Model makers, school workshops and small product studios want to cut their own flat parts, but have neither the floor space nor the money for a full-size machine. They need a desktop CNC router: a three-axis machine that stands on a table, takes its orders from a computer by USB, and cuts shapes from sheet wood with ordinary 3.175 mm shank cutters. One person sets it up, carries it and puts it away. It works indoors, in a dry room, among wood dust.

The operator must see the cutter and be able to stop all motion with one button at the front. With the power off, the cutter must not sink into the work. The electronics must leave the cutting area free during work, with the computer socket easy to reach, and go inside the machine's outline for storage.

It is a cheap product, built by a small joinery workshop with one CNC router. The smallest cutter used there for outlines is 4 mm. There is no metalworking, and no budget for moulds or dies.

| Need | Target or limit |
|---|---|
| Volume | 20 a year |
| Travel, across x front to back x up and down | at least 180 x 135 x 50 mm |
| Sheet to cut right through | up to 12 mm, without marking the machine |
| Cutting force | 20 N |
| Give at the cutter under a 10 N finishing cut | 0.2 mm at most |
| Feed in the plane of the sheet | at least 20 mm/s |
| Spindle mass to carry | 0.5 kg |
| Load on the work surface | 20 N |
| Supply | 24 V from a desk supply, 110 W in rated work |
| Room on the table, ready for work | 430 wide, 470 deep, 430 mm high |
| Mass, without the supply | 9 kg at most |

# The design

**What 20 N at the cutter means**

The cutter hangs well below whatever guides it, so leverage matters more than the force itself. Three cases size the machine:

- 20 N of cutting at the lowest cutter position.
- 10 N of finishing cut, for stiffness.
- A stall, when a motor pushes with all it has.

A 3.175 mm cutter under 20 N needs 20 x 1.59 = 32 N mm. A 24 V, 60 W spindle rated at 35 N mm is just enough on paper.

**What moves, and on what**

| Choice | Alternative | Why it loses |
|---|---|---|
| Fixed gantry, moving bed | Moving gantry | It would carry the X rods, X motor, carriage and slide, about 3 kg before its uprights, against a 0.5 kg bed. It also puts more plywood joints between cutter and frame. |
| Lead screws, 3 mm a turn | Belt on a 20-tooth, 2 mm pitch pulley | 2π x 0.15 N m / 0.04 m = 24 N, nearly all used by the cut before friction. The Z slide would also sink without power. |
| X rods 16 mm thick, 80 mm apart | 12 mm rods | Bending grows by (16/12)⁴ = 3.2, from 0.04 to 0.12 mm at the cutter, and the give in Y passes 0.2 mm before any play. |
| | 16 mm rods, 40 mm apart | The same cut gives 0.13 mm. |

The moving bed costs depth: 160 mm of bed, its travel, its buffers and its motor take 336 mm between the walls. The brief has room for that.

The 0.04 mm comes from 10 N at the lowered cutter, 97 mm below the middle of the X rods. The lower rod takes 5 + 10 x 97/80 = 17 N and the upper one 7 N the other way. On a 326 mm span with free ends they bend 0.02 and 0.01 mm, and the tilt enlarges that at the tip.

**A frame that is also the gantry**

Two side walls run from table to roof and hold the X rods directly. They slope back at 61.5 degrees above a 100 mm front, which leaves the cutter open to view. Floor, front, back and roof tie them into a box 350 x 360 x 384 mm.

The X rods are pressed into 15.8 mm seats, the Y rods into 11.8 mm ones. Where a seat is blind, a 5 mm hole behind it lets a drift push the rod out.

The Y motor stands higher than the bed's underside, so the bed has a notch 24 mm deep for it. Without the notch, Y travel would be 130 mm and miss the target.

**Force on each axis**

Each NEMA 17 motor gives 0.15 N m at speed. The nut's preload takes 0.04. At 40% screw efficiency, 2π x 0.11 x 0.4 / 0.003 = 92 N, rated at 90 N. At a crawl 0.21 N m gives 142 N, the force of a stall. Friction in the bushings is taken as 0.15.

| Axis | Needed at 20 N | Where it goes |
|---|---|---|
| X | about 42 N | The cutter is 88 mm below and 75 mm ahead of the screw; bushings 50 mm apart take the twist |
| Y | about 31 N | Cutter 122 mm to one side of the screw |
| Z | about 49 N | (20 plunge + 13 from a side cut + 2) / (1 - 0.28) |

The 0.28 arises because the Z screw stands 68 mm behind rods whose bushings are 72 mm apart: 2 x 0.15 x 68/72. The slide would jam only if friction passed 0.53.

A slide of 0.8 kg turns the screw with at most 8 x 3/2π = 4 N mm. The nut's drag is 40 N mm, so the slide stays up without power.

**Holding bushings and motors in plywood**

Sintered bronze bushings hold their own oil. They lie in routed cradles under cable ties, so no housings are needed. The worst pull is a 142 N stall at the lowered cutter: 142 x 194/72 / 2 = 191 N on each lower Z bushing, somewhat more if the pair shares unevenly. Carriage and guide therefore get 220 N ties; if a pull test shows one bushing taking over 57%, they must be stronger.

The lead screw is the motor's own shaft, which saves a coupling. Two M3 x 50 screws run through each motor from behind the plywood. Disc springs under their heads keep the joint tight while the wood settles.

**Cutting through without cutting the bed**

At its lowest the cutter tip is 1 mm above the bed. A 4 mm spoil board lifts the work, so the tip ends 3 mm inside the board. The collet nut then still clears a 12 mm sheet by 5 mm.

The spindle is held by its nose in a slit clamp and by its body in a fork 164 mm higher.

**A controller that leaves the bed**

A shield on an Arduino Mega sits on a thin carrier. For storage it lies on the bed. For work it is drawn out through the back wall's lower window and hung outside by two keyholes, with its USB socket in the open. A reed switch and a magnet in the wall let the program keep the drives off until it hangs there.

Two looms run through clips on the back wall, with slack for this move. The carriage's loom hangs in a free loop.

The latching stop button faces forward at the front of the left wall and cuts motors and spindle together. A 7.5 A fuse follows it.

**Pieces and how they are made**

At 20 a year, sheet work on the shop's own router needs no tooling.

| Pieces | Material | Process | What it asks of the shape |
|---|---|---|---|
| Walls, floor, roof, bed, carriage, slide plates, brackets | 12 mm plywood | Routed; some edge-drilled | Inside corners of 2.2 mm or more in outlines; reliefs where a square mate sits |
| Spoil board, controller carrier | 4 mm plywood | Routed | Flat undersides |
| Shield | FR4 | Etched, soldered | Two layers, leaded parts |
| Rods | Hardened steel | Bought to length | Z rods cross-drilled |
| Bushings | Sintered bronze | Bought | Cradles and ties |
| Motors, screws and nuts, spindle, Arduino, drivers, switches | Various | Bought | Standard faces |

**Assembly and service**

1. Join floor, left side and back wall.
2. Press in the Y rods and slide the complete bed on from the front.
3. Build carriage and slide as one unit, press in the X rods and slide it on from the right.
4. Close the frame with the right side and front wall.
5. Fit the spindle, then screw on the roof.
6. Wire and hang the controller.

The X nut's bracket is open to the rear, so motor, screw and nut come out with the carriage in place.

**Check against the brief**

| Target | Verdict |
|---|---|
| 20 a year | Met: no piece needs its own tooling |
| Travel | Met: 207 x 154 x 56 mm between the stops; the limit switches take about 2 mm off each |
| 12 mm sheet | Met: tip 3 mm into the spoil board, 1 mm off the bed; work larger than the 76 x 105 mm board needs a larger one |
| 20 N cut | Axes met by calculation: at most 49 N needed of 90 N. Spindle not yet shown: 32 of 35 N mm leaves 9%, so a 20 N test cut must prove it, or a stronger one be fitted |
| 0.2 mm under 10 N | Missed by estimate: bending gives 0.11 mm in X, and 0.24 - 0.12 + 0.04 = 0.16 mm in Y at mid-span on the spoil board, but 0.15 mm of play makes that 0.31 mm; closer or sprung bushings must take it up, and a pull at the cutter must confirm it |
| Feed | Met by calculation: 25 mm/s at 500 rpm |
| 0.5 kg spindle | Met: the slide holds without power |
| 20 N on the bed | Met: at the bed's edge it puts 20 x 197/120 = 33 N on one Y rod, which bends 0.12 mm |
| 24 V, 110 W | To be tested: spindle and blower take 61 W, the motors 1.6 A x 24 V = 38 W and the Arduino 2 W, 101 W in all; if it draws over 110 W, the motor current must come down |
| Room | Met: 384 wide with the stop button, about 415 deep with the controller hung, 387 high at the spindle lead |
| Mass | Met: about 7.9 kg as drawn, estimated, which leaves 1.1 kg for the guard, the brake and the dust protection |
| Stop button | Missed: it cuts all drives and stops the axes, but the spindle coasts to rest; a relay must brake it through a resistor when the power is cut, and the time to rest must be tested |
| View of the cutter | Met from the front and above; the side walls hide it from straight beside. Nothing keeps hands out or flying pieces in, so a clear guard with a switch in the stop circuit must be worked out |
| Electronics during work | Met: they hang behind the back wall, clear of the bed, with the USB socket in the open |
| Storage | Missed: the controller goes inside, but the slack looms still stand about 55 mm behind the wall; their clips must move to its inner face, and the left loom must run up inside instead of out through its own hole, so that the slack folds in through the lower window |
| Wood dust | Not shown: screws, bushings and controller are open to it; wipers and a cover with a filter for the blower must be worked out |
| Low price | Not costed: parts and workshop hours have still to be priced |

The X rods and the single carriage plate set the give in Y. With 12 mm rods it would be 0.24 mm, and the low price wouldn't excuse that, so the X rods are 16 mm thick. Their share falls to 0.12 x (12/16)⁴ = 0.04 mm, which leaves 0.24 - 0.12 + 0.04 = 0.16 mm, for 0.5 kg more. The Z motor stands just behind their bushings, and the X nut's bracket ends 1 mm above the lower rod. The rest of the give is estimated, so a 10 N pull at the cutter must confirm the 0.16 mm. Under the full 20 N the bending doubles, so finishing cuts must be light. I expect about 0.15 mm of play on top, which the bushings must lose. The nut springs press with 27 N. That covers the cut, but not the 31 to 49 N that it takes with friction, so stiffer springs must be weighed against their drag, and backlash under heavy cuts is the first thing to test.

I have still to draw the guard, the brake, the moved clips, the bushings without play and the dust protection; the model below has none of them. All five hold up its release, the first two for safety and the others for the brief.

design.py (build123d, millimetres) builds the pieces and their assembly, and ends with product, the parts list, where each made piece names the folder of its shop programs. Its other words: bodies: what moves as one, the first standing still; joins: how the copies of a body hold; joints: a tree, each at 0 in the pose drawn; after: joints that move first; holds_by: the pair that keeps a setting, or hand, or load; loose: taken away before the rest moves; stops: copies that meet at the end of a range; couples: gears, screws, belts and cables; followers: pushed along until they touch; cables: drawn only; order: each copy with the way it comes from, and how far; show: about six seconds of the product at work; prop: only held or worked on; carries: the load of its use; yearly: how many are made in a year; spec: the ratings, loads, sizes and flows of such a product; turn: leaves its place by turning; drives: what moves each axis; tools: tool points with their payload; unit: two parts of one bought reducer or screw; tolerances: datums, sizes and fits that matter, by piece. Part 1 of 3:

FILE: design.py
"""A desktop plywood CNC router: fixed gantry, moving bed, three stepper-driven lead screws."""

from math import acos, atan2, cos, degrees, hypot, radians, sin, sqrt, tan

from build123d import *


# Plywood and its joints
PLY, THIN_PLY = 12, 4  # housings are cut to the sheet as measured
CORNER = 2.2  # inside corners and dog-bone reliefs, for a 4 mm cutter
ROUND = 3  # outside corners of the small plates
PLAY = 0.1  # of a glued housing
HOUSING_DEPTH = 4
REBATE, REBATE_DEPTH, REBATE_CORNER = 6, 3, 4.2
GROOVE, GROOVE_DEPTH = 3, 2.5
PILOT, CLEAR_M3, CLEAR_M4, SINK, SINK_M3 = 2.1, 3.4, 4.5, 6, 6.8
SCREW_LENGTH = 25
PILOT_DEPTH = 18
DOWEL_D, DOWEL_LENGTH, DOWEL_SEAT = 6, 25, 8

# Frame
WIDTH, DEPTH, HEIGHT = 350, 360, 384
OUTER, INNER, REAR, EAVES = WIDTH / 2, WIDTH / 2 - PLY, DEPTH - PLY, HEIGHT - PLY
SEAM = OUTER - PLY / 2
TRAY_HEIGHT, FLOOR_TOP = 100, 27
FOOT, ARCH = 40, 6
BUFFER = 3  # height of the rubber feet and end buffers
KNEE_Y, SLOPE, HOOK_Z, HOOK_TIP = 148, 61.5, 335, (266, 345)
REBATE_START = 33
TOP_FRONT, SIDE_TAB = 276, (288, 314, 327)
BACK_TAB, BACK_SHOULDER = (87.5, 128, 138), EAVES + 3
FINGER_FOOT = EAVES - 20  # of the finger with which a side laps the back wall
EAR_Y = (TOP_FRONT + SIDE_TAB[0]) / 2
TOP_SCREW_X, TOP_RECESS, TOP_RECESS_DEPTH = WIDTH / 6, 6.6, 3
TOP_SCREWS = [(x, EAR_Y) for x in (-SEAM, SEAM)] + [(x, DEPTH - PLY / 2) for x in (-TOP_SCREW_X, TOP_SCREW_X)]
VENT_LENGTH, VENT_PITCH, VENT_Y = 60, 6, 316
WINDOW_WIDTH, WINDOWS = 280, ((81, 142), (179, 345))
WAVE_END, WAVE_DIP, WAVE_LOW, WAVE_HIGH = 138, 68, 71, 84
LIP, LIP_DEPTH = 4, 2
DOWEL_Z = (42, 82)
BACK_SCREW_Z = (45, 190, 335)
PANEL_Y, DECK_Z = 284, 167  # grooves for the panels of an electronics bay
SIDE_GROOVES = [((32, 70), (330, 70)), ((233, 198), (292, 198)), ((PANEL_Y, DECK_Z), (REAR, DECK_Z)), ((314, 125), (314, 200))]
PANEL_GROOVE, PANEL_GROOVE_Z = 4, (174, 360)
FLOOR_SLOT, FLOOR_SLOT_AT = (10, 6), (-134, 22)
STRIP, STRIP_AT, STRIP_TURN = (47, 276), (109, 64), 8
STOP_BOX, STOP_AT = (34, 48), (30, 26)  # at the front of the left side, facing the operator
STOP_LUG, STOP_LUG_THICK, STOP_SCREWS = 11, 4, 28
STOP_WAY, STOP_WAY_AT = 6, (150, 33)
INLET_AT, INLET_D, INLET_WELL, WELL_DEPTH = (-115, 50), 16, 30, 8
FUSE_BOX, FUSE_AT, FUSE_TURN, FUSE_HOLES = (48, 30, 13), (-75, 108), -10, 38

# Guides: hardened rods in ISO 2795 sintered bronze bushings
ROD_D, BUSH_D, BUSH_LENGTH = 12, 16, 20
X_ROD_D, X_BUSH_D = 16, 20  # 12 mm rods would give too much at the cutter
Z_ROD_D, Z_BUSH_D, Z_BUSH_LENGTH = 8, 14, 16
ROD_SEAT, ROD_PRESS = 8, 0.2
BUSH_PLAY = 0.02  # G7 bores on h6 rods
LEAD_IN, SMALL_LEAD_IN = 1, 0.5
CRADLE, ROD_RELIEF, ROD_AIR = 3, 12, 1  # a bushing's cradle; a groove keeps the plywood off the rod
DRIFT_HOLE = 5  # a drift through it drives a rod out of its blind seat
TIE_WIDTH, TIE_THICK, TIE_HOLE, TIE_CHANNEL, TIE_CHANNEL_DEPTH = 2.5, 1, 3.2, 4, 1.5
BED_TIE_WIDTH, BED_TIE_HOLE = 3.6, 3.9
HEAVY_TIE, HEAVY_SLOT, HEAVY_CHANNEL = (4.8, 1.3), (3, 7), 6  # 220 N ties on carriage and guide: a stall at the lowered cutter pulls one with 190 N at most

# Drives: NEMA 17 faces, Tr10x3 lead screws
MOTOR, MOTOR_LENGTH, MOTOR_CAP, MOTOR_HOLES, MOTOR_PILOT = 42.3, 40, 9, 31, 22
LEAD_D, LEAD, LONG_SCREW, SHORT_SCREW = 10, 3, 282, 95
NUT_FLANGE, NUT_HOLES, NUT_SPIGOT, NUT_BODY, NUT_LENGTH = (34, 20, 3), 26, 14, 13, 23
NUT_FLOAT = 1  # the Z nut finds its screw within so much before it is bolted, whatever the plywood's thickness
WASHER_M3, WASHER_M4 = 0.8, 0.8
TIE_SCREW, TIE_SCREW_SINK = 35, 3.2  # two of a motor's own tie screws stay in, and keep it shut
MOTOR_SCREW = 50  # two mount it through its other corners, and end in its front cap
DISC, DISC_CONE = (3.2, 8, 0.5), 0.05  # DIN 2093, cone 0.2 when free: a pair holds 350 N on each mounting screw while the plywood settles
MOTOR_MOUNTS = [(side * MOTOR_HOLES / 2, side * MOTOR_HOLES / 2) for side in (-1, 1)]
SWITCH, SWITCH_HOLES = (20, 10, 6.4), 9.5
LEVER, LEVER_TRIP, LEVER_OVER = 6.5, 3.2, 1.1  # lever's height over the case, free and tripped (+-0.8), and its overtravel to the stop
SMALL_PILOT, SMALL_PILOT_DEPTH = 1.6, 9.5

# Y axis
Y_ROD_X, Y_ROD_Z, Y_SCREW_Z = 60, 60, 56
BED_WIDTH, BED_DEPTH, BED_Y, BED_TOP = 275, 160, 179, 79
BED_UNDER = BED_TOP - PLY
BED_NOTCH = (48, 24)  # clears the Y motor
BED_HOLES = (265, 143)
BED_BUSH_Y, BED_TIE_Y = 66, 71
BED_CRADLE = Y_ROD_Z + BUSH_D / 2 - BED_UNDER
Y_BRACKET, Y_BRACKET_FOOT, Y_BRACKET_SCREWS = 60, 42, 44
Y_SWITCH_X = 22
WORK_AT, WORK_REAR = (90, 192.5), 62
HOLD_DOWN_X, HOLD_DOWN_SINK = (-95.5, -42.5, 63.5, 116.5), 1.5  # tee nuts under the bed, for the bolts that hold the work

# X axis
X_ROD_Y, X_ROD_Z, X_SCREW = 237, (137, 217), (248, 168)
CARRIAGE_X, CARRIAGE_WIDTH, CARRIAGE_Z = -30, 76, (124, 286)
CARRIAGE_BACK = X_ROD_Y - X_BUSH_D / 2 + CRADLE
CARRIAGE_FACE = CARRIAGE_BACK - PLY
CARRIAGE_EYE, CARRIAGE_EYES = 2, [(-10, 281), (10, 281)]
CARRIAGE_BUSH_X, CARRIAGE_TIE_X = 25, 28
X_BRACKET_X, X_BRACKET_DEPTH, X_BRACKET_FOOT, X_BRACKET_SCREWS = -7, 48, 146, (152, 183)
SHELF_Z, SHELF_DEPTH = 193, 62
BLOCK_FOOT, BLOCK_STEP, BLOCK_STEP_DEPTH = 235, (-17, 276), 2.5
TEE_FLANGE, TEE_BARREL, TEE_LENGTH = 15, 5.5, 8  # DIN 1624 M4
GUIDE_BOLTS = [(x, z) for x in (-13, 13) for z in (241, 263)]
GUIDE_PINS, PIN_D, PIN_LENGTH, PIN_SEAT = [(-30, 252), (30, 252)], 6, 28, 8  # ISO 2338 pins keep the Z axis square
X_SWITCH_Z = (168, 178)
CABLE_WAY, CABLE_WAY_Z = 6, 252  # for the Z switches' leads

Z_ROD_X, Z_SCREW = 26.5, (-12, 270)
GUIDE_HEIGHT, GUIDE_BUSH_END, GUIDE_TIE_SPAN = 96, 12, 18
GUIDE_FACE, GUIDE_FOOT = CARRIAGE_FACE - PLY, CARRIAGE_Z[1] - GUIDE_HEIGHT
GUIDE_BUSHES = [(x, z) for x in (-Z_ROD_X, Z_ROD_X) for z in (GUIDE_FOOT + GUIDE_BUSH_END, CARRIAGE_Z[1] - GUIDE_BUSH_END)]
GUIDE_SCREWS, GUIDE_SCREW_LENGTH = [(x, GUIDE_FOOT + 5) for x in (-8, 8)], 20  # flush under the Z+ switch, they keep the guide's foot on the carriage when the cutter is pulled forward
Z_ROD_Y = GUIDE_FACE + CRADLE - Z_BUSH_D / 2
SLIDE_HEIGHT, SLIDE_RAISED = 176, 40
CROSS_HOLE, CROSS_PILOT_DEPTH = 3.2, 27  # a screw through each end of a Z rod pins it to its plate
FORK_Z = CARRIAGE_Z[1] + SLIDE_RAISED
CLAMP_Z = FORK_Z + PLY - SLIDE_HEIGHT
FORK_FRONT, FORK_REAR = 43.5, 82
TOOL_AHEAD, SPINDLE_D, NOSE_D = 29, 26, 18
CAP_WIDTH, CAP_GAP, CAP_BOLT_X, BARREL_D, BARREL_Y, CAP_BOLT_DEPTH = 62, 1, 22, 8, -31, 24  # a cap draws the spindle's body into the fork
CLAMP_REAR, CLAMP_SHOULDER, CLAMP_JAWS, CLAMP_SLIT = 15, 19, 52, 4
CLAMP_FRONT, CLAMP_BOLT = 50, 44.5
CLAMP_BAY, CLAMP_BAY_AT, CLAMP_EYES = 18, (27, -24), [(0, 0), (-16, -38), (16, -38)]
SPINDLE_LENGTH, NOSE_LENGTH, COLLET_LENGTH, CUTTER_D, CUTTER_OUT = 172, 18, 16, 3.175, 20

# Controller: a shield on an Arduino Mega 2560. It lies loose on the bed, and hangs behind the back wall while the machine works
SHIELD, SHIELD_AT, SHIELD_TURN, PCB = (156, 78), (-109, 103.5), 8, 1.6
SHIELD_HOLES = [(44, 4), (78, 73), (152, 4), (152, 36)]
MEGA, MEGA_AT, MEGA_LIFT, SHIELD_LIFT = (101.6, 53.3), (-15.5, 10), 3, 16
MEGA_HOLES = [(13.97, 2.54), (66.04, 7.62), (66.04, 35.56), (96.52, 2.54)]
MEGA_HEADERS = [(33.02, 2.54, 6), (50.8, 2.54, 8), (73.66, 2.54, 8), (23.88, 50.8, 8), (45.72, 50.8, 8), (68.58, 50.8, 8)]  # first pin, pins
MEGA_END_HEADER = (93.98, 7.62, 18)
PIN = 2.54
LIMIT_TERMINALS = [(8 + 11.5 * k, 72) for k in range(6)]
MOTOR_TERMINALS = [(96 + 22.5 * k, 72) for k in range(3)]
OUTPUT_TERMINALS = [(6, 53.5 - 11.5 * k) for k in range(3)]
INPUT_TERMINALS = [(57.5 + 11.5 * k, 5.6) for k in range(3)]
TERMINAL_PITCH = 5.08
JACK_Y, JACK_PEG_X, JACK_MOUTH_X = 18, 3.2, -3.4  # the supply's socket on the shield, a two-pole Mini-Fit Jr.
DRIVER, DRIVER_Y, DRIVER_LIFT, DRIVER_CHIP, HEAT_SINK = (20.3, 15.2), 57.15, 11, (5, 5, 0.9), (9, 9, 5)
SHIELD_POST = (130, 57)  # takes the screwdriver's push on the motor terminals
BLOWER, BLOWER_AT, BLOWER_HOLES = (30, 30, 10), (124, 94), [(-11, 11), (11, 11)]
BLOWER_LIFT, BLOWER_FLANGE = 30, 3  # its outlet is level with the drivers' heat sinks
CARRIER_X, CARRIER_Y, CARRIER_TAIL = (-8, 158), (-2, 78), (72, 146, 120)
KEYHOLES, KEYHOLE, KEYHOLE_EYE, KEYHOLE_DROP = [(8, 6), (130, 6)], 3, 7, 6.5
HOME_AT, HANGER_AIR = (-128, 369), 0.3
REED, MAGNET, MAGNET_AT = (18, 5, 4), (6, 3), (95, 6)  # tells the controller that it hangs in its place
REED_OFFSET = 6  # the magnet's pole faces one blade of the reed, clear of the dead spot at its middle
REED_AT = (MAGNET_AT[0] + REED_OFFSET, MAGNET_AT[1])

# Leads: two looms run through clips on the back wall's rail, and in slack loops to a tie on the carrier
SUPPLY_LEAD, SPINDLE_LEAD, SWITCH_LEAD, MOTOR_LEAD, LOOM = 4, 3, 1.8, 1.3, 8
LOOM_WAY, LOOM_WAY_AT = 14, (-148, 50)
LOOM_CLIPS_AT, BED_CLIP_AT, FLOOR_CLIP_AT = [(-125, 150), (5, 150)], (-40, 222), (-40, 215)
SMALL_CLIP, CLIP_WIDTH, CLIP_THICK, CLIP_REACH = 4, 9, 1, 6
LEAD_TIE_AT, LEAD_BUNDLE = (89, 114), (2 * LOOM + 1, LOOM + 0.5)

X_RANGE = (-INNER + MOTOR_LENGTH + CARRIAGE_WIDTH / 2 - CARRIAGE_X, INNER - BUFFER - CARRIAGE_WIDTH / 2 - CARRIAGE_X)
Y_RANGE = (PLY + BUFFER + BED_DEPTH / 2 - BED_Y, REAR - MOTOR_LENGTH - BUFFER - BED_Y - BED_DEPTH / 2 + BED_NOTCH[1])
Z_RANGE = (-SLIDE_RAISED, GUIDE_FOOT - CLAMP_Z - PLY)

UP, DOWN, RIGHT, LEFT, BACKWARD, FORWARD = (0, 0, 1), (0, 0, -1), (1, 0, 0), (-1, 0, 0), (0, 1, 0), (0, -1, 0)
SIDES = (-1, 1)


def place(origin, z=UP, x=None):
    """A location at origin whose z axis points along z."""
    return Location(Plane(origin, x_dir=x or (BACKWARD if z[0] else RIGHT), z_dir=z))


def spot(location, x=0, y=0, z=0):
    """A point of a placed piece, in the frame that the piece is placed in."""
    return tuple(round(v, 3) for v in (location * Pos(x, y, z)).position)


def square_of(side, centre=(0, 0), height=None):
    return [(centre[0] + i * side / 2, centre[1] + j * (height or side) / 2) for i in SIDES for j in SIDES]


# Where the panels lie. Each is built flat, from z = 0 to PLY.
LEFT_SIDE = place((-OUTER, 0, 0), RIGHT, BACKWARD)
RIGHT_SIDE = place((OUTER, 0, 0), LEFT, FORWARD)
FRONT_WALL = place((0, PLY, 0), FORWARD)
BACK_WALL = place((0, DEPTH, 0), FORWARD)
BED = Pos(0, BED_Y, BED_UNDER)
Y_NUT_BRACKET = place((0, BED_Y + PLY / 2, Y_SCREW_Z), FORWARD)
CARRIAGE = place((CARRIAGE_X, CARRIAGE_BACK, 0), FORWARD)
BLOCK = place((CARRIAGE_X, CARRIAGE_BACK + PLY, 0), FORWARD)
GUIDE = place((CARRIAGE_X, CARRIAGE_FACE, 0), FORWARD)
X_NUT_BRACKET = place((CARRIAGE_X + X_BRACKET_X - PLY / 2, *X_SCREW), RIGHT)
SHELF = Pos(CARRIAGE_X, CARRIAGE_BACK, SHELF_Z)
FORK = Pos(CARRIAGE_X, Z_ROD_Y, FORK_Z)
CLAMP = Pos(CARRIAGE_X, Z_ROD_Y, CLAMP_Z)
SPINDLE = CLAMP * Pos(0, -TOOL_AHEAD, PLY)
SPOIL_BOARD = Pos(*WORK_AT, BED_TOP)
WORK = SPOIL_BOARD * Pos(Z=THIN_PLY)
FUSE = Pos(*FUSE_AT, FLOOR_TOP) * Rot(Z=FUSE_TURN)
CARRIER = Pos(*SHIELD_AT, BED_TOP) * Rot(Z=SHIELD_TURN)
HOME = place((HOME_AT[0], DEPTH, HOME_AT[1]), BACKWARD)
STACK = CARRIER * Pos(Z=THIN_PLY)
ARDUINO = STACK * Pos(*MEGA_AT, MEGA_LIFT)
DRIVERS = [STACK * Pos(x, DRIVER_Y, SHIELD_LIFT + PCB) for x, _ in MOTOR_TERMINALS]
FAN = STACK * Pos(*BLOWER_AT, BLOWER_LIFT)
STOP = place((-OUTER - STOP_BOX[0] / 2, *STOP_AT), FORWARD)
STOP_SEATS = [place((-OUTER, STOP_AT[0] + (STOP_BOX[1] + side * STOP_SCREWS) / 2, STOP_AT[1] + (STOP_BOX[0] + STOP_LUG) / 2), LEFT) for side in SIDES]
INLET = BACK_WALL * Pos(*INLET_AT) * Rot(X=180)

# Cable clips: the leads run along x over the origin, and the screw stands toward y
LOOM_CLIPS = [place((x, DEPTH, z), BACKWARD, LEFT) for x, z in LOOM_CLIPS_AT]
BED_CLIP = place((*BED_CLIP_AT, BED_UNDER), DOWN, FORWARD)
FLOOR_CLIP = place((*FLOOR_CLIP_AT, FLOOR_TOP), UP, FORWARD)


def clip_eye(bore):
    return 0, bore / 2 + CLIP_REACH


# Motors and nuts of X, Y and Z: a motor's z runs along its screw, a nut's away from its seat
MOTORS = [
    place((-INNER + MOTOR_LENGTH, *X_SCREW), RIGHT),
    place((0, REAR - MOTOR_LENGTH, Y_SCREW_Z), FORWARD, LEFT),
    place((CARRIAGE_X + Z_SCREW[0], Z_SCREW[1], SHELF_Z + PLY + MOTOR_LENGTH)),
]
NUTS = [
    place(spot(X_NUT_BRACKET, z=PLY), RIGHT, UP),
    place(spot(Y_NUT_BRACKET), BACKWARD),
    place((CARRIAGE_X + Z_SCREW[0], Z_SCREW[1], FORK_Z), DOWN),
]

# Limit switches X-, X+, Y-, Y+, Z-, Z+: each stands so far behind its stop that the stop presses the lever in
SET_BACK = SWITCH[1] / 2 + LEVER_TRIP - LEVER_OVER
SWITCHES = [
    place((CARRIAGE_X - CARRIAGE_WIDTH / 2 + SET_BACK, CARRIAGE_BACK, X_SWITCH_Z[0]), BACKWARD, DOWN),
    place((CARRIAGE_X + CARRIAGE_WIDTH / 2 + BUFFER - SET_BACK, CARRIAGE_BACK, X_SWITCH_Z[1]), BACKWARD, UP),
    place((-Y_SWITCH_X, BED_Y - BED_DEPTH / 2 - BUFFER + SET_BACK, BED_UNDER), DOWN, RIGHT),
    place((-Y_SWITCH_X, BED_Y + BED_DEPTH / 2 - BED_NOTCH[1] + BUFFER - SET_BACK, BED_UNDER - SWITCH[2]), UP, RIGHT),
    place((CARRIAGE_X, GUIDE_FACE, CARRIAGE_Z[1] - SET_BACK), FORWARD, RIGHT),
    place((CARRIAGE_X, GUIDE_FACE, GUIDE_FOOT + SET_BACK), FORWARD, LEFT),
]
SWITCH_EYES = [(side * SWITCH_HOLES / 2, -SWITCH[1] / 4) for side in SIDES]
SWITCH_FACES = [switch * (Rot(Y=180) if k == 3 else Pos(Z=SWITCH[2])) for k, switch in enumerate(SWITCHES)]  # Y+ lies the other way up


def holes_for(panel, parts, points):
    """Where the fixing points of placed parts fall on a placed panel."""
    return [spot(panel.inverse() * part, *point)[:2] for part in parts for point in points]


# Sketches and cuts that the panels share


def outline(*corners):
    """A closed sketch through corners (x, y) or (x, y, radius), anticlockwise."""
    with BuildSketch() as sketch:
        Polygon(*[corner[:2] for corner in corners], align=None)
        for x, y, radius in (corner for corner in corners if len(corner) == 3):
            fillet(sketch.vertices().sort_by_distance((x, y, 0))[0], radius)
    return sketch.sketch


def symmetric(*half):
    """The corners of an outline's right half, followed by those of its left."""
    return [*half, *[(-x, *rest) for x, *rest in reversed(half) if x]]


def dogbones(*corners):
    """Reliefs at inside corners (x, y, dx, dy); dx and dy point into the open."""
    step = CORNER / sqrt(2) - 0.05
    with BuildSketch() as sketch:
        with Locations([(x + dx * step, y + dy * step) for x, y, dx, dy in corners]):
            Circle(CORNER)
    return sketch.sketch


def mortises(points, width, height):
    """Pockets that take a square-cornered mate."""
    reliefs = dogbones(*[(x + i * width / 2, y + j * height / 2, -i, -j) for x, y in points for i in SIDES for j in SIDES])
    with BuildSketch() as sketch:
        with Locations(points):
            Rectangle(width, height)
        add(reliefs)
    return sketch.sketch


def rounded(points, width, height, radius=ROUND + 0.2):
    with BuildSketch() as sketch:
        with Locations(points):
            RectangleRounded(width, height, radius)
    return sketch.sketch


def slots(lines, width):
    with BuildSketch() as sketch:
        for start, end in lines:
            SlotArc(Edge.make_line(start, end), width)
    return sketch.sketch


def cradles(points, diameter, length, depth, along_x):
    """Flat pockets on whose floor and two edges a bushing lies."""
    chord = round(2 * sqrt(depth * (diameter - depth)), 1)
    return mortises(points, *((length + PLAY, chord) if along_x else (chord, length + PLAY)))


def tie_span(inside):
    return inside + TIE_THICK


def slot_span(inside):
    """Between the middles of the two slots of a heavy tie."""
    return inside + HEAVY_SLOT[0] - 2 * PLAY


def across(points, length, along_x):
    """Lines of that length, with their middles on the points."""
    return [tuple((x + side * length / 2 * along_x, y + side * length / 2 * (not along_x)) for side in SIDES) for x, y in points]


def ends(lines):
    return [end for line in lines for end in line]


def pocket(sketch, depth=PLY, under=False):
    """Sinks a sketch into the upper face of the panel being built, or into its underside."""
    extrude(Pos(Z=0 if under else PLY - depth) * sketch, depth, dir=UP, mode=Mode.SUBTRACT)


def drill(points, diameter, depth=PLY, under=False):
    with Locations([(x, y, 0 if under else PLY) for x, y in points]):
        Hole(diameter / 2, depth)


def countersink(points, under=False, below=0, hole=CLEAR_M3, rim=SINK, depth=PLY):
    with Locations([place((x, y, below), DOWN) if under else Pos(x, y, PLY - below) for x, y in points]):
        CounterSinkHole(hole / 2, rim / 2, depth, 90)


def rod_seat(points, diameter, depth=PLY, under=False, lead_in=LEAD_IN):
    """A press fit with a lead-in."""
    countersink(points, under, hole=diameter - ROD_PRESS, rim=diameter - ROD_PRESS + 2 * lead_in, depth=depth)


def drill_edge(points, outward, diameter=PILOT, depth=PILOT_DEPTH):
    with Locations([place((x, y, PLY / 2), outward) for x, y in points]):
        Hole(diameter / 2, depth)


# Frame


def on_slope(z, inward=0):
    """y of the side's sloping edge at height z, or of a line so far inside it."""
    return KNEE_Y + (z - TRAY_HEIGHT) / tan(radians(SLOPE)) + inward / sin(radians(SLOPE))


def arch(start, end):
    """Corners of the relief that leaves a foot at each end of a wall."""
    return [(start, BUFFER), (start + ARCH, ARCH, ARCH), (end - ARCH, ARCH, ARCH), (end, BUFFER)]


def side_rebate():
    ledge, top = TRAY_HEIGHT - REBATE, HOOK_Z - 3
    return outline(
        (REBATE_START, ledge, REBATE_CORNER), (on_slope(ledge, REBATE), ledge, 20 + REBATE), (on_slope(top, REBATE), top, 18),
        (HOOK_TIP[0] - 6, HOOK_TIP[1] + 5, REBATE_CORNER), (on_slope(top, -3 * REBATE), top, REBATE_CORNER),
        (on_slope(TRAY_HEIGHT + REBATE, -REBATE), TRAY_HEIGHT + REBATE), (REBATE_START, TRAY_HEIGHT + REBATE, REBATE_CORNER))


def floor_housing(middle, length):
    return rounded([(middle, FLOOR_TOP - PLY / 2 + PLAY / 2)], length, PLY + PLAY, REBATE_CORNER)


def side_housing():
    return floor_housing(DEPTH / 2, DEPTH - PLY)


def end_housing():
    return floor_housing(0, 2 * (INNER + HOUSING_DEPTH + REBATE_CORNER))


PANEL_GROOVES = [tuple((PANEL_Y, z) for z in PANEL_GROOVE_Z)]


def side_wall():
    """What both sides have, as the left one has it: x runs to the rear, the inner face is up."""
    with BuildPart() as side:
        extrude(outline(
            (PLY, BUFFER), *arch(FOOT, DEPTH - FOOT), (REAR, BUFFER), (REAR, FINGER_FOOT), (DEPTH, FINGER_FOOT), (DEPTH, EAVES),
            (SIDE_TAB[2], EAVES, 8), (SIDE_TAB[1], HEIGHT, 8),
            (SIDE_TAB[0], HEIGHT), (SIDE_TAB[0], EAVES), (TOP_FRONT, EAVES), (TOP_FRONT, EAVES - 14, 35), HOOK_TIP,
            (on_slope(HOOK_Z), HOOK_Z, 17), (KNEE_Y, TRAY_HEIGHT, 20), (PLY, TRAY_HEIGHT)), PLY)
        pocket(dogbones((SIDE_TAB[0], EAVES, -1, 1), (REAR, FINGER_FOOT, 1, -1)))
        pocket(side_rebate(), REBATE_DEPTH)
        pocket(side_housing(), HOUSING_DEPTH)
        pocket(slots(SIDE_GROOVES, GROOVE), GROOVE_DEPTH)
        pocket(slots(PANEL_GROOVES, PANEL_GROOVE), GROOVE_DEPTH)
        drill_edge([(PLY, z) for z in DOWEL_Z], LEFT, DOWEL_D, DOWEL_LENGTH - DOWEL_SEAT + 2)
        drill_edge([(REAR, z) for z in BACK_SCREW_Z], RIGHT)
        drill_edge([(EAR_Y, EAVES)], BACKWARD)
    return side.part


def make_left_side():
    blank = side_wall()
    with BuildPart() as side:
        add(blank)
        rod_seat([(X_ROD_Y, z) for z in X_ROD_Z], X_ROD_D, ROD_SEAT)  # blind
        drill([(X_ROD_Y, z) for z in X_ROD_Z], DRIFT_HOLE)
        drill(holes_for(LEFT_SIDE, MOTORS[:1], MOTOR_MOUNTS), CLEAR_M3)  # NEMA 17
        drill(holes_for(LEFT_SIDE, STOP_SEATS, [(0, 0)]), PILOT, SMALL_PILOT_DEPTH, under=True)
        drill([STOP_WAY_AT], STOP_WAY)
    return side.part


def make_right_side():
    blank = mirror(side_wall(), Plane.YZ)
    with BuildPart() as side:
        add(blank)
        rod_seat([(-X_ROD_Y, z) for z in X_ROD_Z], X_ROD_D)
    return side.part


def wave(drop=0):
    """Corners of the right half of the front wall's waved top, from its end to its crest."""
    return [(WAVE_END + drop, WAVE_HIGH - 4 - drop, ROUND + 0.2 + drop), (WAVE_DIP, WAVE_LOW - drop, 120), (0, WAVE_HIGH - drop, 150)]


def front_lip():
    return outline(*symmetric(*wave(LIP)[::-1], (WAVE_END + LIP, TRAY_HEIGHT + 8, REBATE_CORNER)))


def make_front_wall():
    with BuildPart() as wall:
        extrude(outline(*symmetric(
            *arch(FOOT - OUTER, OUTER - FOOT)[2:], (OUTER, BUFFER), (OUTER, TRAY_HEIGHT), (INNER - 8, TRAY_HEIGHT, 30),
            (WAVE_END, TRAY_HEIGHT - 6, 2), *wave())), PLY)
        pocket(front_lip(), LIP_DEPTH)
        pocket(end_housing(), HOUSING_DEPTH, under=True)
        rod_seat([(side * Y_ROD_X, Y_ROD_Z) for side in SIDES], ROD_D, under=True)
        drill([(side * SEAM, z) for side in SIDES for z in DOWEL_Z], DOWEL_D, DOWEL_SEAT, under=True)
    return wall.part


def window(k, margin=0):
    low, high = WINDOWS[k]
    return rounded([(0, (low + high) / 2)], WINDOW_WIDTH + 2 * margin, high - low + 2 * margin, 8 + margin)


BACK_GROOVES = [((-INNER, DECK_Z), (INNER, DECK_Z))]
BACK_SCREWS = [(side * SEAM, z) for side in SIDES for z in BACK_SCREW_Z]


def make_back_wall():
    with BuildPart() as wall:
        extrude(outline(*symmetric(
            *arch(FOOT - OUTER, OUTER - FOOT)[2:], (OUTER, BUFFER), (OUTER, FINGER_FOOT - PLAY), (INNER, FINGER_FOOT - PLAY), (INNER, BACK_SHOULDER),
            (BACK_TAB[2], BACK_SHOULDER, 8), (BACK_TAB[1], HEIGHT, 8), (BACK_TAB[0], HEIGHT), (BACK_TAB[0], EAVES))), PLY)
        pocket(dogbones(*[corner for side in SIDES for corner in ((side * BACK_TAB[0], EAVES, -side, 1), (side * INNER, FINGER_FOOT - PLAY, side, 1))]))
        for k in range(len(WINDOWS)):
            pocket(window(k))
            pocket(window(k, REBATE), REBATE_DEPTH)
        pocket(end_housing(), HOUSING_DEPTH)
        pocket(slots(BACK_GROOVES, GROOVE), GROOVE_DEPTH)
        rod_seat([(side * Y_ROD_X, Y_ROD_Z) for side in SIDES], ROD_D, ROD_SEAT)  # blind
        drill([(side * Y_ROD_X, Y_ROD_Z) for side in SIDES], DRIFT_HOLE)
        drill(holes_for(BACK_WALL, MOTORS[1:2], MOTOR_MOUNTS), CLEAR_M3)  # NEMA 17
        drill([INLET_AT], INLET_D + 0.2)
        drill([INLET_AT], INLET_WELL, WELL_DEPTH)
        drill([LOOM_WAY_AT], LOOM_WAY)
        drill(holes_for(BACK_WALL, LOOM_CLIPS, [clip_eye(LOOM)]) + holes_for(BACK_WALL, [HOME], KEYHOLES), PILOT, SMALL_PILOT_DEPTH, under=True)
        drill(holes_for(BACK_WALL, [HOME], [MAGNET_AT]), MAGNET[0] + PLAY, MAGNET[1], under=True)
        countersink(BACK_SCREWS, under=True)
        drill_edge([(side * TOP_SCREW_X, EAVES) for side in SIDES], BACKWARD, depth=PILOT_DEPTH + TOP_RECESS_DEPTH)
    return wall.part


VENTS = [((i * WIDTH / 3 - (VENT_LENGTH - GROOVE) / 2, VENT_Y + j * VENT_PITCH), (i * WIDTH / 3 + (VENT_LENGTH - GROOVE) / 2, VENT_Y + j * VENT_PITCH))
         for i in (-1, 0, 1) for j in range(-3, 4)]


def top_recesses():
    return slots([((x, y), (x, y + PLY)) for x, y in TOP_SCREWS[2:]], TOP_RECESS)


def make_top_panel():
    with BuildPart() as top:
        extrude(outline(*symmetric(
            (OUTER, TOP_FRONT, ROUND), (OUTER, SIDE_TAB[0]), (INNER, SIDE_TAB[0]), (INNER, REAR, ROUND), (BACK_TAB[0], REAR), (BACK_TAB[0], DEPTH))), PLY)
        pocket(dogbones(*[(side * x, y, side, 1) for side in SIDES for x, y in ((INNER, SIDE_TAB[0]), (BACK_TAB[0], REAR))]))
        pocket(slots(VENTS, GROOVE))
        pocket(top_recesses(), TOP_RECESS_DEPTH)
        countersink(TOP_SCREWS[:2])
        countersink(TOP_SCREWS[2:], below=TOP_RECESS_DEPTH)
    return top.part


FUSE_EYES = [(side * FUSE_HOLES / 2, 5) for side in SIDES]


def floor_slot():
    return rounded([FLOOR_SLOT_AT], *FLOOR_SLOT, CORNER)


def make_floor():
    tongue = HOUSING_DEPTH - 0.2
    with BuildPart() as floor:
        extrude(rounded([(0, DEPTH / 2)], 2 * (INNER + tongue), DEPTH - 2 * (PLY - tongue), ROUND), PLY)
        pocket(floor_slot())
        drill(holes_for(Pos(), [FUSE], FUSE_EYES) + holes_for(Pos(), [FLOOR_CLIP], [clip_eye(SMALL_CLIP)]), PILOT, SMALL_PILOT_DEPTH)
    return floor.part


def make_floor_strip():
    with BuildPart() as strip:
        extrude(rounded([(STRIP[0] / 2, STRIP[1] / 2)], *STRIP, 5), PLY)
    return strip.part


# Bed

BED_BUSHES = square_of(2 * Y_ROD_X, height=2 * BED_BUSH_Y)
BED_TIES = square_of(2 * Y_ROD_X, height=2 * BED_TIE_Y)
BED_CHANNELS = across(BED_TIES, tie_span(BUSH_D), along_x=True)  # the ties lie below the face that the work lies on
HOLD_DOWNS = [(x, WORK_AT[1] - BED_Y) for x in HOLD_DOWN_X]
BED_SCREWS = [(side * Y_BRACKET_SCREWS / 2, 0) for side in SIDES]


def bed_cradles():
    return cradles(BED_BUSHES, BUSH_D, BUSH_LENGTH, BED_CRADLE, along_x=False)


def bed_mortise():
    return mortises([(0, 0)], Y_BRACKET + PLAY, PLY + PLAY)


def make_bed():
    side, rear = BED_WIDTH / 2, BED_DEPTH / 2
    with BuildPart() as bed:
        extrude(outline(*symmetric((side, -rear, 5), (side, rear, 5), (BED_NOTCH[0] / 2, rear, ROUND), (BED_NOTCH[0] / 2, rear - BED_NOTCH[1], CORNER))), PLY)
        pocket(bed_cradles(), BED_CRADLE, under=True)
        pocket(bed_mortise(), HOUSING_DEPTH, under=True)
        drill(square_of(BED_HOLES[0], height=BED_HOLES[1]), CLEAR_M3)
        pocket(slots(BED_CHANNELS, TIE_CHANNEL), TIE_CHANNEL_DEPTH)
        drill(ends(BED_CHANNELS), BED_TIE_HOLE)
        drill(HOLD_DOWNS, TEE_BARREL - 0.1)
        drill(HOLD_DOWNS, TEE_FLANGE + 1, HOLD_DOWN_SINK, under=True)
        drill(holes_for(BED, [BED_CLIP], [clip_eye(SMALL_CLIP)]), PILOT, SMALL_PILOT_DEPTH, under=True)
        drill(holes_for(BED, SWITCHES[2:4], SWITCH_EYES), SMALL_PILOT, SMALL_PILOT_DEPTH, under=True)
        countersink(BED_SCREWS)
    return bed.part


NUT_EYES = [(side * NUT_HOLES / 2, 0) for side in SIDES]


def nut_seat(panel, nut, room=0):
    """The spigot's bore and the two bolt holes of a lead nut, with so much room all round."""
    drill(holes_for(panel, [nut], [(0, 0)]), NUT_SPIGOT + PLAY + 2 * room)
    drill(holes_for(panel, [nut], NUT_EYES), CLEAR_M3 + 2 * room)


def make_y_nut_bracket():
    top = BED_UNDER + HOUSING_DEPTH - Y_SCREW_Z
    with BuildPart() as bracket:
        extrude(outline(*symmetric((Y_BRACKET / 2, Y_BRACKET_FOOT - Y_SCREW_Z, ROUND), (Y_BRACKET / 2, top))), PLY)
        nut_seat(Y_NUT_BRACKET, NUTS[1])
        drill_edge([(x, top) for x, _ in BED_SCREWS], BACKWARD, depth=PILOT_DEPTH + HOUSING_DEPTH)
    return bracket.part


# Carriage

CARRIAGE_BUSHES = [(side * CARRIAGE_BUSH_X, z) for side in SIDES for z in X_ROD_Z]
CARRIAGE_TIES = [(side * CARRIAGE_TIE_X, z) for side in SIDES for z in X_ROD_Z]
CARRIAGE_CHANNELS = across(CARRIAGE_TIES, X_BUSH_D - 2, along_x=False)  # the ties lie below the faces that are bolted together
CARRIAGE_SLOTS = across([at for at in ends(across(CARRIAGE_TIES, slot_span(X_BUSH_D), along_x=False)) if at[1] > X_ROD_Z[0] - X_BUSH_D / 2],
                        HEAVY_SLOT[1] - HEAVY_SLOT[0], along_x=True)  # the lowest legs lie in notches
CARRIAGE_RELIEFS = across([(0, z) for z in X_ROD_Z], CARRIAGE_WIDTH, along_x=True)
CARRIAGE_RELIEF_DEPTH = CRADLE - (X_BUSH_D - X_ROD_D) / 2 + ROD_AIR
SHELF_CHANNEL = across([(0, SHELF_Z + PLY / 2)], CARRIAGE_WIDTH, along_x=True)
GUIDE_CHANNELS = across(GUIDE_BUSHES, GUIDE_TIE_SPAN - 2, along_x=True)
GUIDE_SLOTS = across([(side * (Z_ROD_X - slot_span(GUIDE_TIE_SPAN) / 2), z) for side in SIDES for _, z in GUIDE_BUSHES[:2]], HEAVY_SLOT[1] - HEAVY_SLOT[0], along_x=False)
GUIDE_RELIEFS = across([(side * Z_ROD_X, GUIDE_FOOT + GUIDE_HEIGHT / 2) for side in SIDES], GUIDE_HEIGHT, along_x=False)
GUIDE_RELIEF, GUIDE_RELIEF_DEPTH = 6, CRADLE - (Z_BUSH_D - Z_ROD_D) / 2 + ROD_AIR


def carriage_layer(foot):
    return outline(*symmetric((CARRIAGE_WIDTH / 2, foot, ROUND), (CARRIAGE_WIDTH / 2, CARRIAGE_Z[1], ROUND)))


def carriage_cradles():
    return cradles(CARRIAGE_BUSHES, X_BUSH_D, BUSH_LENGTH, CRADLE, along_x=True)


def carriage_notches():
    """The lower leg of each lower tie lies in a notch of the edge."""
    floor = X_ROD_Z[0] - X_BUSH_D / 2 + PLAY
    return rounded([(side * CARRIAGE_TIE_X, floor - PLY / 2) for side in SIDES], HEAVY_TIE[0] + 2 * (CORNER + PLAY), PLY, CORNER)


def shelf_housing():
    return rounded([(0, SHELF_Z + PLY / 2 + PLAY / 2)], CARRIAGE_WIDTH + 8, PLY + PLAY)


def make_carriage_plate():
    with BuildPart() as plate:
        extrude(carriage_layer(CARRIAGE_Z[0]), PLY)
        pocket(carriage_cradles(), CRADLE, under=True)
        pocket(slots(CARRIAGE_RELIEFS, ROD_RELIEF), CARRIAGE_RELIEF_DEPTH, under=True)
        pocket(shelf_housing(), HOUSING_DEPTH, under=True)
        pocket(slots(CARRIAGE_CHANNELS, HEAVY_CHANNEL), TIE_CHANNEL_DEPTH)
        pocket(slots(SHELF_CHANNEL, TIE_CHANNEL), TIE_CHANNEL_DEPTH)
        pocket(slots(CARRIAGE_SLOTS, HEAVY_SLOT[0]))
        pocket(carriage_notches())
        drill(CARRIAGE_EYES, CARRIAGE_EYE)
        drill(GUIDE_BOLTS, CLEAR_M4)
        drill(GUIDE_SCREWS, PILOT)
        rod_seat(GUIDE_PINS, PIN_D, lead_in=SMALL_LEAD_IN)
        drill([(0, CABLE_WAY_Z)], CABLE_WAY)
        drill(holes_for(CARRIAGE, SWITCHES[:2], SWITCH_EYES), SMALL_PILOT, SMALL_PILOT_DEPTH, under=True)
        countersink([(X_BRACKET_X, z) for z in X_BRACKET_SCREWS])
    return plate.part


def block_step():
    (x, z), right, top = BLOCK_STEP, CARRIAGE_WIDTH / 2 + REBATE, CARRIAGE_Z[1] + REBATE
    return outline((x, z, CORNER), (right, z, CORNER), (right, top, CORNER), (x, top, CORNER))


def make_carriage_block():
    with BuildPart() as block:
        extrude(carriage_layer(BLOCK_FOOT), PLY)
        pocket(block_step(), BLOCK_STEP_DEPTH, under=True)
        drill(GUIDE_PINS, PIN_D + PLAY)
        drill(GUIDE_BOLTS, TEE_BARREL - 0.1)
        drill([(0, CABLE_WAY_Z)], CABLE_WAY)
    return block.part


def make_x_nut_bracket():
    """Open to the rear, so that motor, screw and nut come out with the carriage in place."""
    front, foot, top = CARRIAGE_BACK - X_SCREW[0], X_BRACKET_FOOT - X_SCREW[1], SHELF_Z + HOUSING_DEPTH - X_SCREW[1]
    rear, gap = front + X_BRACKET_DEPTH, LEAD_D / 2 + 0.5
    with BuildPart() as bracket:
        extrude(outline(
            (front, foot), (NUT_FLANGE[1] / 2, foot, ROUND), (NUT_FLANGE[1] / 2, -gap, 2), (0, -gap), (0, gap),
            (rear, gap, 8), (rear, top), (front, top)), PLY)
        nut_seat(X_NUT_BRACKET, NUTS[0])
        drill_edge([(front, z - X_SCREW[1]) for z in X_BRACKET_SCREWS], LEFT, depth=SCREW_LENGTH - PLY + 2)
    return bracket.part


def bracket_housing():
    return rounded([(X_BRACKET_X, (X_BRACKET_DEPTH - 2 * HOUSING_DEPTH) / 2)], PLY + PLAY, X_BRACKET_DEPTH + 4 * HOUSING_DEPTH)


def make_motor_shelf():
    with BuildPart() as shelf:
        extrude(outline(*symmetric((CARRIAGE_WIDTH / 2, -HOUSING_DEPTH), (CARRIAGE_WIDTH / 2, SHELF_DEPTH, ROUND))), PLY)
        pocket(bracket_housing(), HOUSING_DEPTH, under=True)
        drill(holes_for(SHELF, MOTORS[2:], MOTOR_MOUNTS), CLEAR_M3)  # NEMA 17
    return shelf.part


def guide_cradles():
    return cradles(GUIDE_BUSHES, Z_BUSH_D, Z_BUSH_LENGTH, CRADLE, along_x=False)


def guide_notches():
    """The outer leg of each tie lies in a notch of the edge."""
    floor = Z_ROD_X + GUIDE_TIE_SPAN / 2 - PLAY
    return rounded([(side * (floor + PLY / 2), z) for side in SIDES for _, z in GUIDE_BUSHES[:2]], PLY, HEAVY_TIE[0] + 2 * (CORNER + PLAY), CORNER)


def make_guide_plate():
    with BuildPart() as plate:
        extrude(carriage_layer(GUIDE_FOOT), PLY)
        pocket(guide_notches())
        pocket(guide_cradles(), CRADLE)
        pocket(slots(GUIDE_RELIEFS, GUIDE_RELIEF), GUIDE_RELIEF_DEPTH)
        pocket(slots(GUIDE_CHANNELS, HEAVY_CHANNEL), TIE_CHANNEL_DEPTH, under=True)
        pocket(slots(GUIDE_SLOTS, HEAVY_SLOT[0]))
        rod_seat(GUIDE_PINS, PIN_D, PIN_SEAT + 0.5, under=True, lead_in=SMALL_LEAD_IN)
        drill(GUIDE_BOLTS, CLEAR_M4)
        countersink(GUIDE_SCREWS)
        drill([(0, CABLE_WAY_Z)], CABLE_WAY)
        drill(holes_for(GUIDE, SWITCHES[4:], SWITCH_EYES), SMALL_PILOT, SMALL_PILOT_DEPTH)
    return plate.part


# Slide: both plates have their origin midway between the Z rods

ROD_EYES = [(side * Z_ROD_X, 0) for side in SIDES]


def fork_outline(rear=FORK_REAR):
    """The spindle's body lies on the two sloping flanks of the notch."""
    half, apex = SPINDLE_D / 2 + PLAY, SPINDLE_D / 2 / cos(radians(30))
    return outline(*symmetric(
        (0, apex - TOOL_AHEAD, CORNER), (half, apex - half * tan(radians(30)) - TOOL_AHEAD, CORNER), (half, -FORK_FRONT, ROUND),
        (CARRIAGE_WIDTH / 2, -FORK_FRONT, 5), (CARRIAGE_WIDTH / 2, rear, 5)))


CROSS_SCREWS = [place((side * CARRIAGE_WIDTH / 2, 0, PLY / 2), way) for side, way in zip(SIDES, (LEFT, RIGHT))]
CAP_BACK = -FORK_FRONT - CAP_GAP
CAP_BOLTS = [(side * CAP_BOLT_X, CAP_BACK - PLY) for side in SIDES]
BARRELS = [(side * CAP_BOLT_X, BARREL_Y) for side in SIDES]


def z_rod_seats(under):
    """The rods' press fits, each crossed by a screw from the plate's edge."""
    rod_seat(ROD_EYES, Z_ROD_D, under=under, lead_in=SMALL_LEAD_IN)
    with Locations(CROSS_SCREWS):
        CounterSinkHole(CLEAR_M3 / 2, SINK / 2, CARRIAGE_WIDTH / 2 - Z_ROD_X, 90)
        Hole(PILOT / 2, CROSS_PILOT_DEPTH)


def make_fork_plate():
    with BuildPart() as plate:
        extrude(fork_outline(), PLY)
        z_rod_seats(under=True)
        nut_seat(FORK, NUTS[2], NUT_FLOAT)
        drill(BARRELS, BARREL_D + PLAY)
        drill_edge([(x, -FORK_FRONT) for x, _ in BARRELS], FORWARD, CLEAR_M4, CAP_BOLT_DEPTH)
    return plate.part


def make_fork_cap():
    """Its tongue bears on the spindle before its bar meets the fork."""
    tongue, tip = SPINDLE_D / 2 - 3, -TOOL_AHEAD - 10.5
    with BuildPart() as cap:
        extrude(outline(*symmetric(
            (CAP_WIDTH / 2, CAP_BACK - PLY, ROUND), (CAP_WIDTH / 2, CAP_BACK, ROUND), (tongue, CAP_BACK, CORNER), (tongue, tip))), PLY)
        drill([(0, -TOOL_AHEAD)], SPINDLE_D)
        drill_edge(CAP_BOLTS, FORWARD, CLEAR_M4, PLY)
    return cap.part


def make_clamp_plate():
    bay_x, bay_y = CLAMP_BAY_AT
    with BuildPart() as plate:
        extrude(outline(*symmetric(
            (0, -TOOL_AHEAD), (CLAMP_SLIT / 2 + 0.2, -TOOL_AHEAD), (CLAMP_SLIT / 2 + 0.2, -CLAMP_FRONT, 1), (CLAMP_JAWS / 2, -CLAMP_FRONT, ROUND),
            (CLAMP_JAWS / 2, -CLAMP_SHOULDER), (CARRIAGE_WIDTH / 2, -CLAMP_SHOULDER, ROUND), (CARRIAGE_WIDTH / 2, CLAMP_REAR, ROUND))), PLY)
        drill([(0, -TOOL_AHEAD)], NOSE_D)
        drill([(side * bay_x, bay_y) for side in SIDES], CLAMP_BAY)
        z_rod_seats(under=False)
        drill(CLAMP_EYES, 3)
        drill_edge([(CLAMP_JAWS / 2, -CLAMP_BOLT)], RIGHT, CLEAR_M4, CLAMP_JAWS)
    return plate.part


def make_workpiece():
    """A forked plywood blank, bolted down through its two holes to have its notch trimmed."""
    with BuildPart() as work:
        extrude(fork_outline(WORK_REAR), PLY)
        drill(ROD_EYES, CLEAR_M4)
    return work.part


def make_spoil_board():
    """Lifts the work, so that the cutter goes through it and stays off the bed."""
    with BuildPart() as board:
        extrude(outline(*symmetric((CARRIAGE_WIDTH / 2, -FORK_FRONT, 5), (CARRIAGE_WIDTH / 2, WORK_REAR, 5))), THIN_PLY)
        drill(ROD_EYES, CLEAR_M4)
    return board.part


# Controller

KEYHOLE_SLOTS = [((x, y), (x, y + KEYHOLE_DROP)) for x, y in KEYHOLES]
CARRIER_CHANNEL = across([LEAD_TIE_AT], tie_span(LEAD_BUNDLE[0]), along_x=True)
CARRIER_SCREWS = SHIELD_HOLES + holes_for(STACK, [FAN], BLOWER_HOLES) + holes_for(STACK, [ARDUINO], MEGA_HOLES)


def keyhole_slots():
    return slots(KEYHOLE_SLOTS, KEYHOLE)


def make_controller_carrier():
    """Its underside is flush, so that it lies flat on the bed and on the wall."""
    (left, right), (front, rear), (tail_left, tail_right, tail) = CARRIER_X, CARRIER_Y, CARRIER_TAIL
    with BuildPart() as carrier:
        extrude(outline((left, front, ROUND), (right, front, ROUND), (right, rear, ROUND), (tail_right, rear, ROUND), (tail_right, tail, ROUND),
                        (tail_left, tail, ROUND), (tail_left, rear, ROUND), (left, rear, ROUND)), THIN_PLY)
        pocket(keyhole_slots())
        drill([eye for _, eye in KEYHOLE_SLOTS], KEYHOLE_EYE)
        pocket(slots(CARRIER_CHANNEL, TIE_CHANNEL), TIE_CHANNEL_DEPTH, under=True)
        drill(ends(CARRIER_CHANNEL), TIE_HOLE)
        countersink(CARRIER_SCREWS, under=True, rim=SINK_M3)
    return carrier.part


def make_shield():
    with BuildPart() as board:
        Box(*SHIELD, PCB, align=Align.MIN)
        drill(SHIELD_HOLES, 3.2)
        drill([(JACK_PEG_X, JACK_Y)], 3)
    return board.part


def block(size, corner):
    """Adds a box of that size, from its lowest corner."""
    with Locations(corner):
        Box(*size, align=Align.MIN)


def rod(diameter, start, end, mode=Mode.ADD):
    """Adds a cylinder on the z axis."""
    with Locations((0, 0, (start + end) / 2)):
        Cylinder(diameter / 2, abs(end - start), mode=mode)


def make_arduino():
    """The Mega 2560 with its sockets; the pin strips are soldered to the shield, and drawn as one with the sockets."""
    tall = SHIELD_LIFT - MEGA_LIFT - PCB
    with BuildPart() as mega:
        block((*MEGA, PCB), (0, 0, 0))
        drill(MEGA_HOLES, 3.2)
        for x, y, pins in MEGA_HEADERS:
            block((pins * PIN, PIN, tall), (x - PIN / 2, y - PIN / 2, PCB))
        x, y, pins = MEGA_END_HEADER
        block((2 * PIN, pins * PIN, tall), (x - PIN / 2, y - PIN / 2, PCB))
        block((12.8, 9, 11), (-1.8, 3.1, PCB))  # barrel jack
        block((14, 14, 1.2), (46, 20, PCB))  # ATmega2560
    return mega.part

def make_usb_socket():
    """USB type B."""
    with BuildPart() as socket:
        block((16.3, 12, 10.9), (-6.4, 32.1, PCB))
        with Locations((-6.4, 38.1, PCB + 5.7)):
            Box(17, 8.5, 7.8, mode=Mode.SUBTRACT)
    return socket.part


def make_driver():
    """An A4988 module; its pin strips and their sockets are drawn as one."""
    with BuildPart() as driver:
        with Locations([(0, side * 2.5 * PIN, DRIVER_LIFT / 2) for side in SIDES]):
            Box(DRIVER[0], PIN, DRIVER_LIFT)
        with Locations((0, 0, DRIVER_LIFT + PCB / 2)):
            Box(*DRIVER, PCB)
        with Locations((0, 0, DRIVER_LIFT + PCB + DRIVER_CHIP[2] / 2)):
            Box(*DRIVER_CHIP)
        with Locations((7.5, -2.5, DRIVER_LIFT + PCB + 0.7)):
            Cylinder(1.5, 1.4)  # current trimmer
    return driver.part


def make_heat_sink():
    with BuildPart() as sink:
        Box(*HEAT_SINK, align=(Align.CENTER, Align.CENTER, Align.MIN))
        with Locations((0, 0, HEAT_SINK[2])), GridLocations(2, 0, 4, 1):
            Box(1.2, HEAT_SINK[1], 7.6, mode=Mode.SUBTRACT)
    return sink.part


def make_reed_switch():
    with BuildPart() as reed:
        extrude(rounded([(0, 0)], *REED[:2], 1), REED[2])
    return reed.part


def make_board_post():
    with BuildPart() as post:
        rod(12, 0, 1.5)
        rod(5, 1.5, SHIELD_LIFT)
    return post.part


def make_blower():
    with BuildPart() as blower:
        extrude(rounded([(0, 0)], *BLOWER[:2], 4), BLOWER[2])
        rod(19, 2, BLOWER[2], Mode.SUBTRACT)
        with Locations((-3, -BLOWER[1] / 2, 5)):
            Box(18, 14, 6, mode=Mode.SUBTRACT)
        rod(10, 2, BLOWER[2] - 1)
        with Locations((0, 0, 5)), PolarLocations(6.5, 11):
            Box(4, 0.6, 6)
        with Locations([(x, y, BLOWER[2]) for x, y in BLOWER_HOLES]):
            CounterBoreHole(1.6, 3, BLOWER[2] - BLOWER_FLANGE)
    return blower.part


def make_fuse_box():
    with BuildPart() as box:
        extrude(rounded([(0, 0)], *FUSE_BOX[:2], 1.5), FUSE_BOX[2])
        with Locations([(x, y, FUSE_BOX[2]) for x, y in FUSE_EYES]):
            CounterBoreHole(1.6, 3.2, FUSE_BOX[2] - 5)
    return box.part


LEVER_PIVOT, LEVER_SWING = (-SWITCH[0] / 2 + 1.5, SWITCH[1] / 2 - 1), 17


def make_switch():
    with BuildPart() as switch:
        block(SWITCH, (-SWITCH[0] / 2, -SWITCH[1] / 2, 0))
        drill(SWITCH_EYES, 2.4)
        with BuildSketch(Plane.XY.offset(1.15)), Locations(LEVER_PIVOT):
            Circle(0.85)
            Rectangle(1.7, 2, align=(Align.CENTER, Align.MIN))
        extrude(amount=4.1, mode=Mode.SUBTRACT)
        for x in (-8, 0, 8):
            block((0.6, 3, 3), (x - 0.3, -SWITCH[1] / 2 - 3, 1.7))  # solder tags
    return switch.part


def make_switch_lever():
    """Hinged in the case; its end is bent to a hump, which meets the stop."""
    (root, eye), top = LEVER_PIVOT, SWITCH[1] / 2
    crest = top + LEVER
    with BuildPart() as lever:
        extrude(Pos(Z=1.2) * outline(
            (root - 0.2, eye), (root + 0.2, eye), (root + 0.2, top + 0.4), (6, crest - 1.7), (7.5, crest - 0.4), (8.3, crest - 1.1),
            (8.5, crest - 0.9), (7.5, crest), (5.9, crest - 1.4), (root - 0.2, top + 0.6)), 4)
        with Locations((*LEVER_PIVOT, 3.2)):
            Cylinder(0.8, 4)
    return lever.part


def make_stop_switch():
    """In a surface box, with a flange for two screws."""
    side, length = STOP_BOX
    with BuildPart() as switch:
        extrude(rounded([(0, 0)], side, side, 2), -length)
        rod(24, 0, 4)
        block((STOP_LUG_THICK, STOP_LUG + 2, length), (side / 2 - STOP_LUG_THICK, side / 2 - 2, -length))
        with Locations([STOP.inverse() * seat for seat in STOP_SEATS]):
            Hole(1.6)
    return switch.part


def make_stop_button():
    with BuildPart() as button:
        rod(30, 12, 21)
        fillet(button.edges().sort_by(Axis.Z)[-1], 6)
        rod(14, 4, 12)
    return button.part


def make_inlet():
    with BuildPart() as inlet:
        rod(19, 0, 2)
        rod(15, 2, 8)
        rod(INLET_D, -9, 0)
        rod(12, -13, -9)
        rod(12.5, -2, 8, Mode.SUBTRACT)
        block((2, 1.5, 10), (-1, 5, -2))  # key
        with Locations([(0, side * 2.5, 2) for side in SIDES]):
            Cylinder(1, 8)
    return inlet.part


# Steppers: the front face is at z = 0

JOURNAL, BEARING_D, BEARING_WIDTH, ROTOR_D = 8, 16, 5, 22
STACK_LENGTH = MOTOR_LENGTH - 2 * MOTOR_CAP
BEARING_Z = (-BEARING_WIDTH - 2, -MOTOR_LENGTH + 2)


def motor_section(corner):
    with BuildSketch() as section:
        Rectangle(MOTOR, MOTOR)
        chamfer(section.vertices(), corner)
    return section.sketch


def make_front_cap():
    with BuildPart() as cap:
        extrude(motor_section(4.5), -MOTOR_CAP)
        rod(MOTOR_PILOT, 0, 2)
        rod(LEAD_D + 1, -2, 2, Mode.SUBTRACT)
        rod(BEARING_D, -MOTOR_CAP, -2, Mode.SUBTRACT)
        rod(36, -MOTOR_CAP, -MOTOR_CAP + 3, Mode.SUBTRACT)
        with Locations(square_of(MOTOR_HOLES)):
            Hole(1.5)
    return cap.part


def make_rear_cap():
    inner = -MOTOR_LENGTH + MOTOR_CAP
    with BuildPart() as cap:
        extrude(Pos(Z=inner) * motor_section(4.5), -MOTOR_CAP)
        rod(JOURNAL + 3, -MOTOR_LENGTH, inner, Mode.SUBTRACT)
        rod(BEARING_D, BEARING_Z[1], inner, Mode.SUBTRACT)
        rod(36, inner - 3, inner, Mode.SUBTRACT)
        with Locations([place((x, y, -MOTOR_LENGTH), DOWN) for x, y in square_of(MOTOR_HOLES)]):
            CounterBoreHole(1.6, 3, TIE_SCREW_SINK)
    return cap.part


def coil_slots():
    with BuildSketch() as sketch:
        with PolarLocations(15, 8, 22.5):
            Rectangle(4.5, 6)
    return sketch.sketch


def make_stator():
    with BuildPart() as stator:
        extrude(Pos(Z=-MOTOR_CAP) * motor_section(8), -STACK_LENGTH)
        rod(ROTOR_D + 0.4, -MOTOR_LENGTH, 0, Mode.SUBTRACT)
        extrude(coil_slots(), -MOTOR_LENGTH, mode=Mode.SUBTRACT)
        with Locations(square_of(MOTOR_HOLES)):
            Hole(1.6)
    return stator.part


def make_winding():
    with BuildPart() as winding:
        rod(35.4, -MOTOR_LENGTH + MOTOR_CAP - 2.5, -MOTOR_CAP + 2.5)
        rod(25, -MOTOR_LENGTH, 0, Mode.SUBTRACT)
        rod(36, -MOTOR_LENGTH + MOTOR_CAP, -MOTOR_CAP, Mode.SUBTRACT)
        extrude(Pos(Z=-MOTOR_CAP) * coil_slots(), -STACK_LENGTH)
    return winding.part


def make_lead_screw(length):
    """The rotor, whose shaft is the right-handed Tr10x3 screw."""
    start, root = 4, LEAD_D / 2 - 1.75
    with BuildPart() as groove:
        with BuildSketch(Plane.XZ):
            Polygon((root, -0.3), (LEAD_D / 2 + 0.2, -0.95), (LEAD_D / 2 + 0.2, 0.95), (root, 0.3), align=None)
        sweep(path=Edge.make_helix(LEAD, LEAD, root), is_frenet=True)
    with BuildPart() as screw:
        rod(LEAD_D, -1, length)
        chamfer(screw.edges().sort_by(Axis.Z)[-1], 1)
        with Locations([Pos(Z=start + 0.4 + k * LEAD) * Rot(Z=45) for k in range((length - start) // LEAD + 1)]):
            add(groove.part, mode=Mode.SUBTRACT)
        rod(JOURNAL - 0.02, BEARING_Z[1], -1)
        rod(JOURNAL + 2, BEARING_Z[1] + BEARING_WIDTH + 0.05, BEARING_Z[0] - 0.05)
        rod(ROTOR_D, -MOTOR_LENGTH + MOTOR_CAP, -MOTOR_CAP)
    return screw.part


# Anti-backlash nuts: a spring, 29 long when free, parts two keyed halves with 27 N, so that each bears on one flank under a 20 N cut

NUT_SPLIT, NUT_KEY, NUT_COLLAR = 11, 3, 17
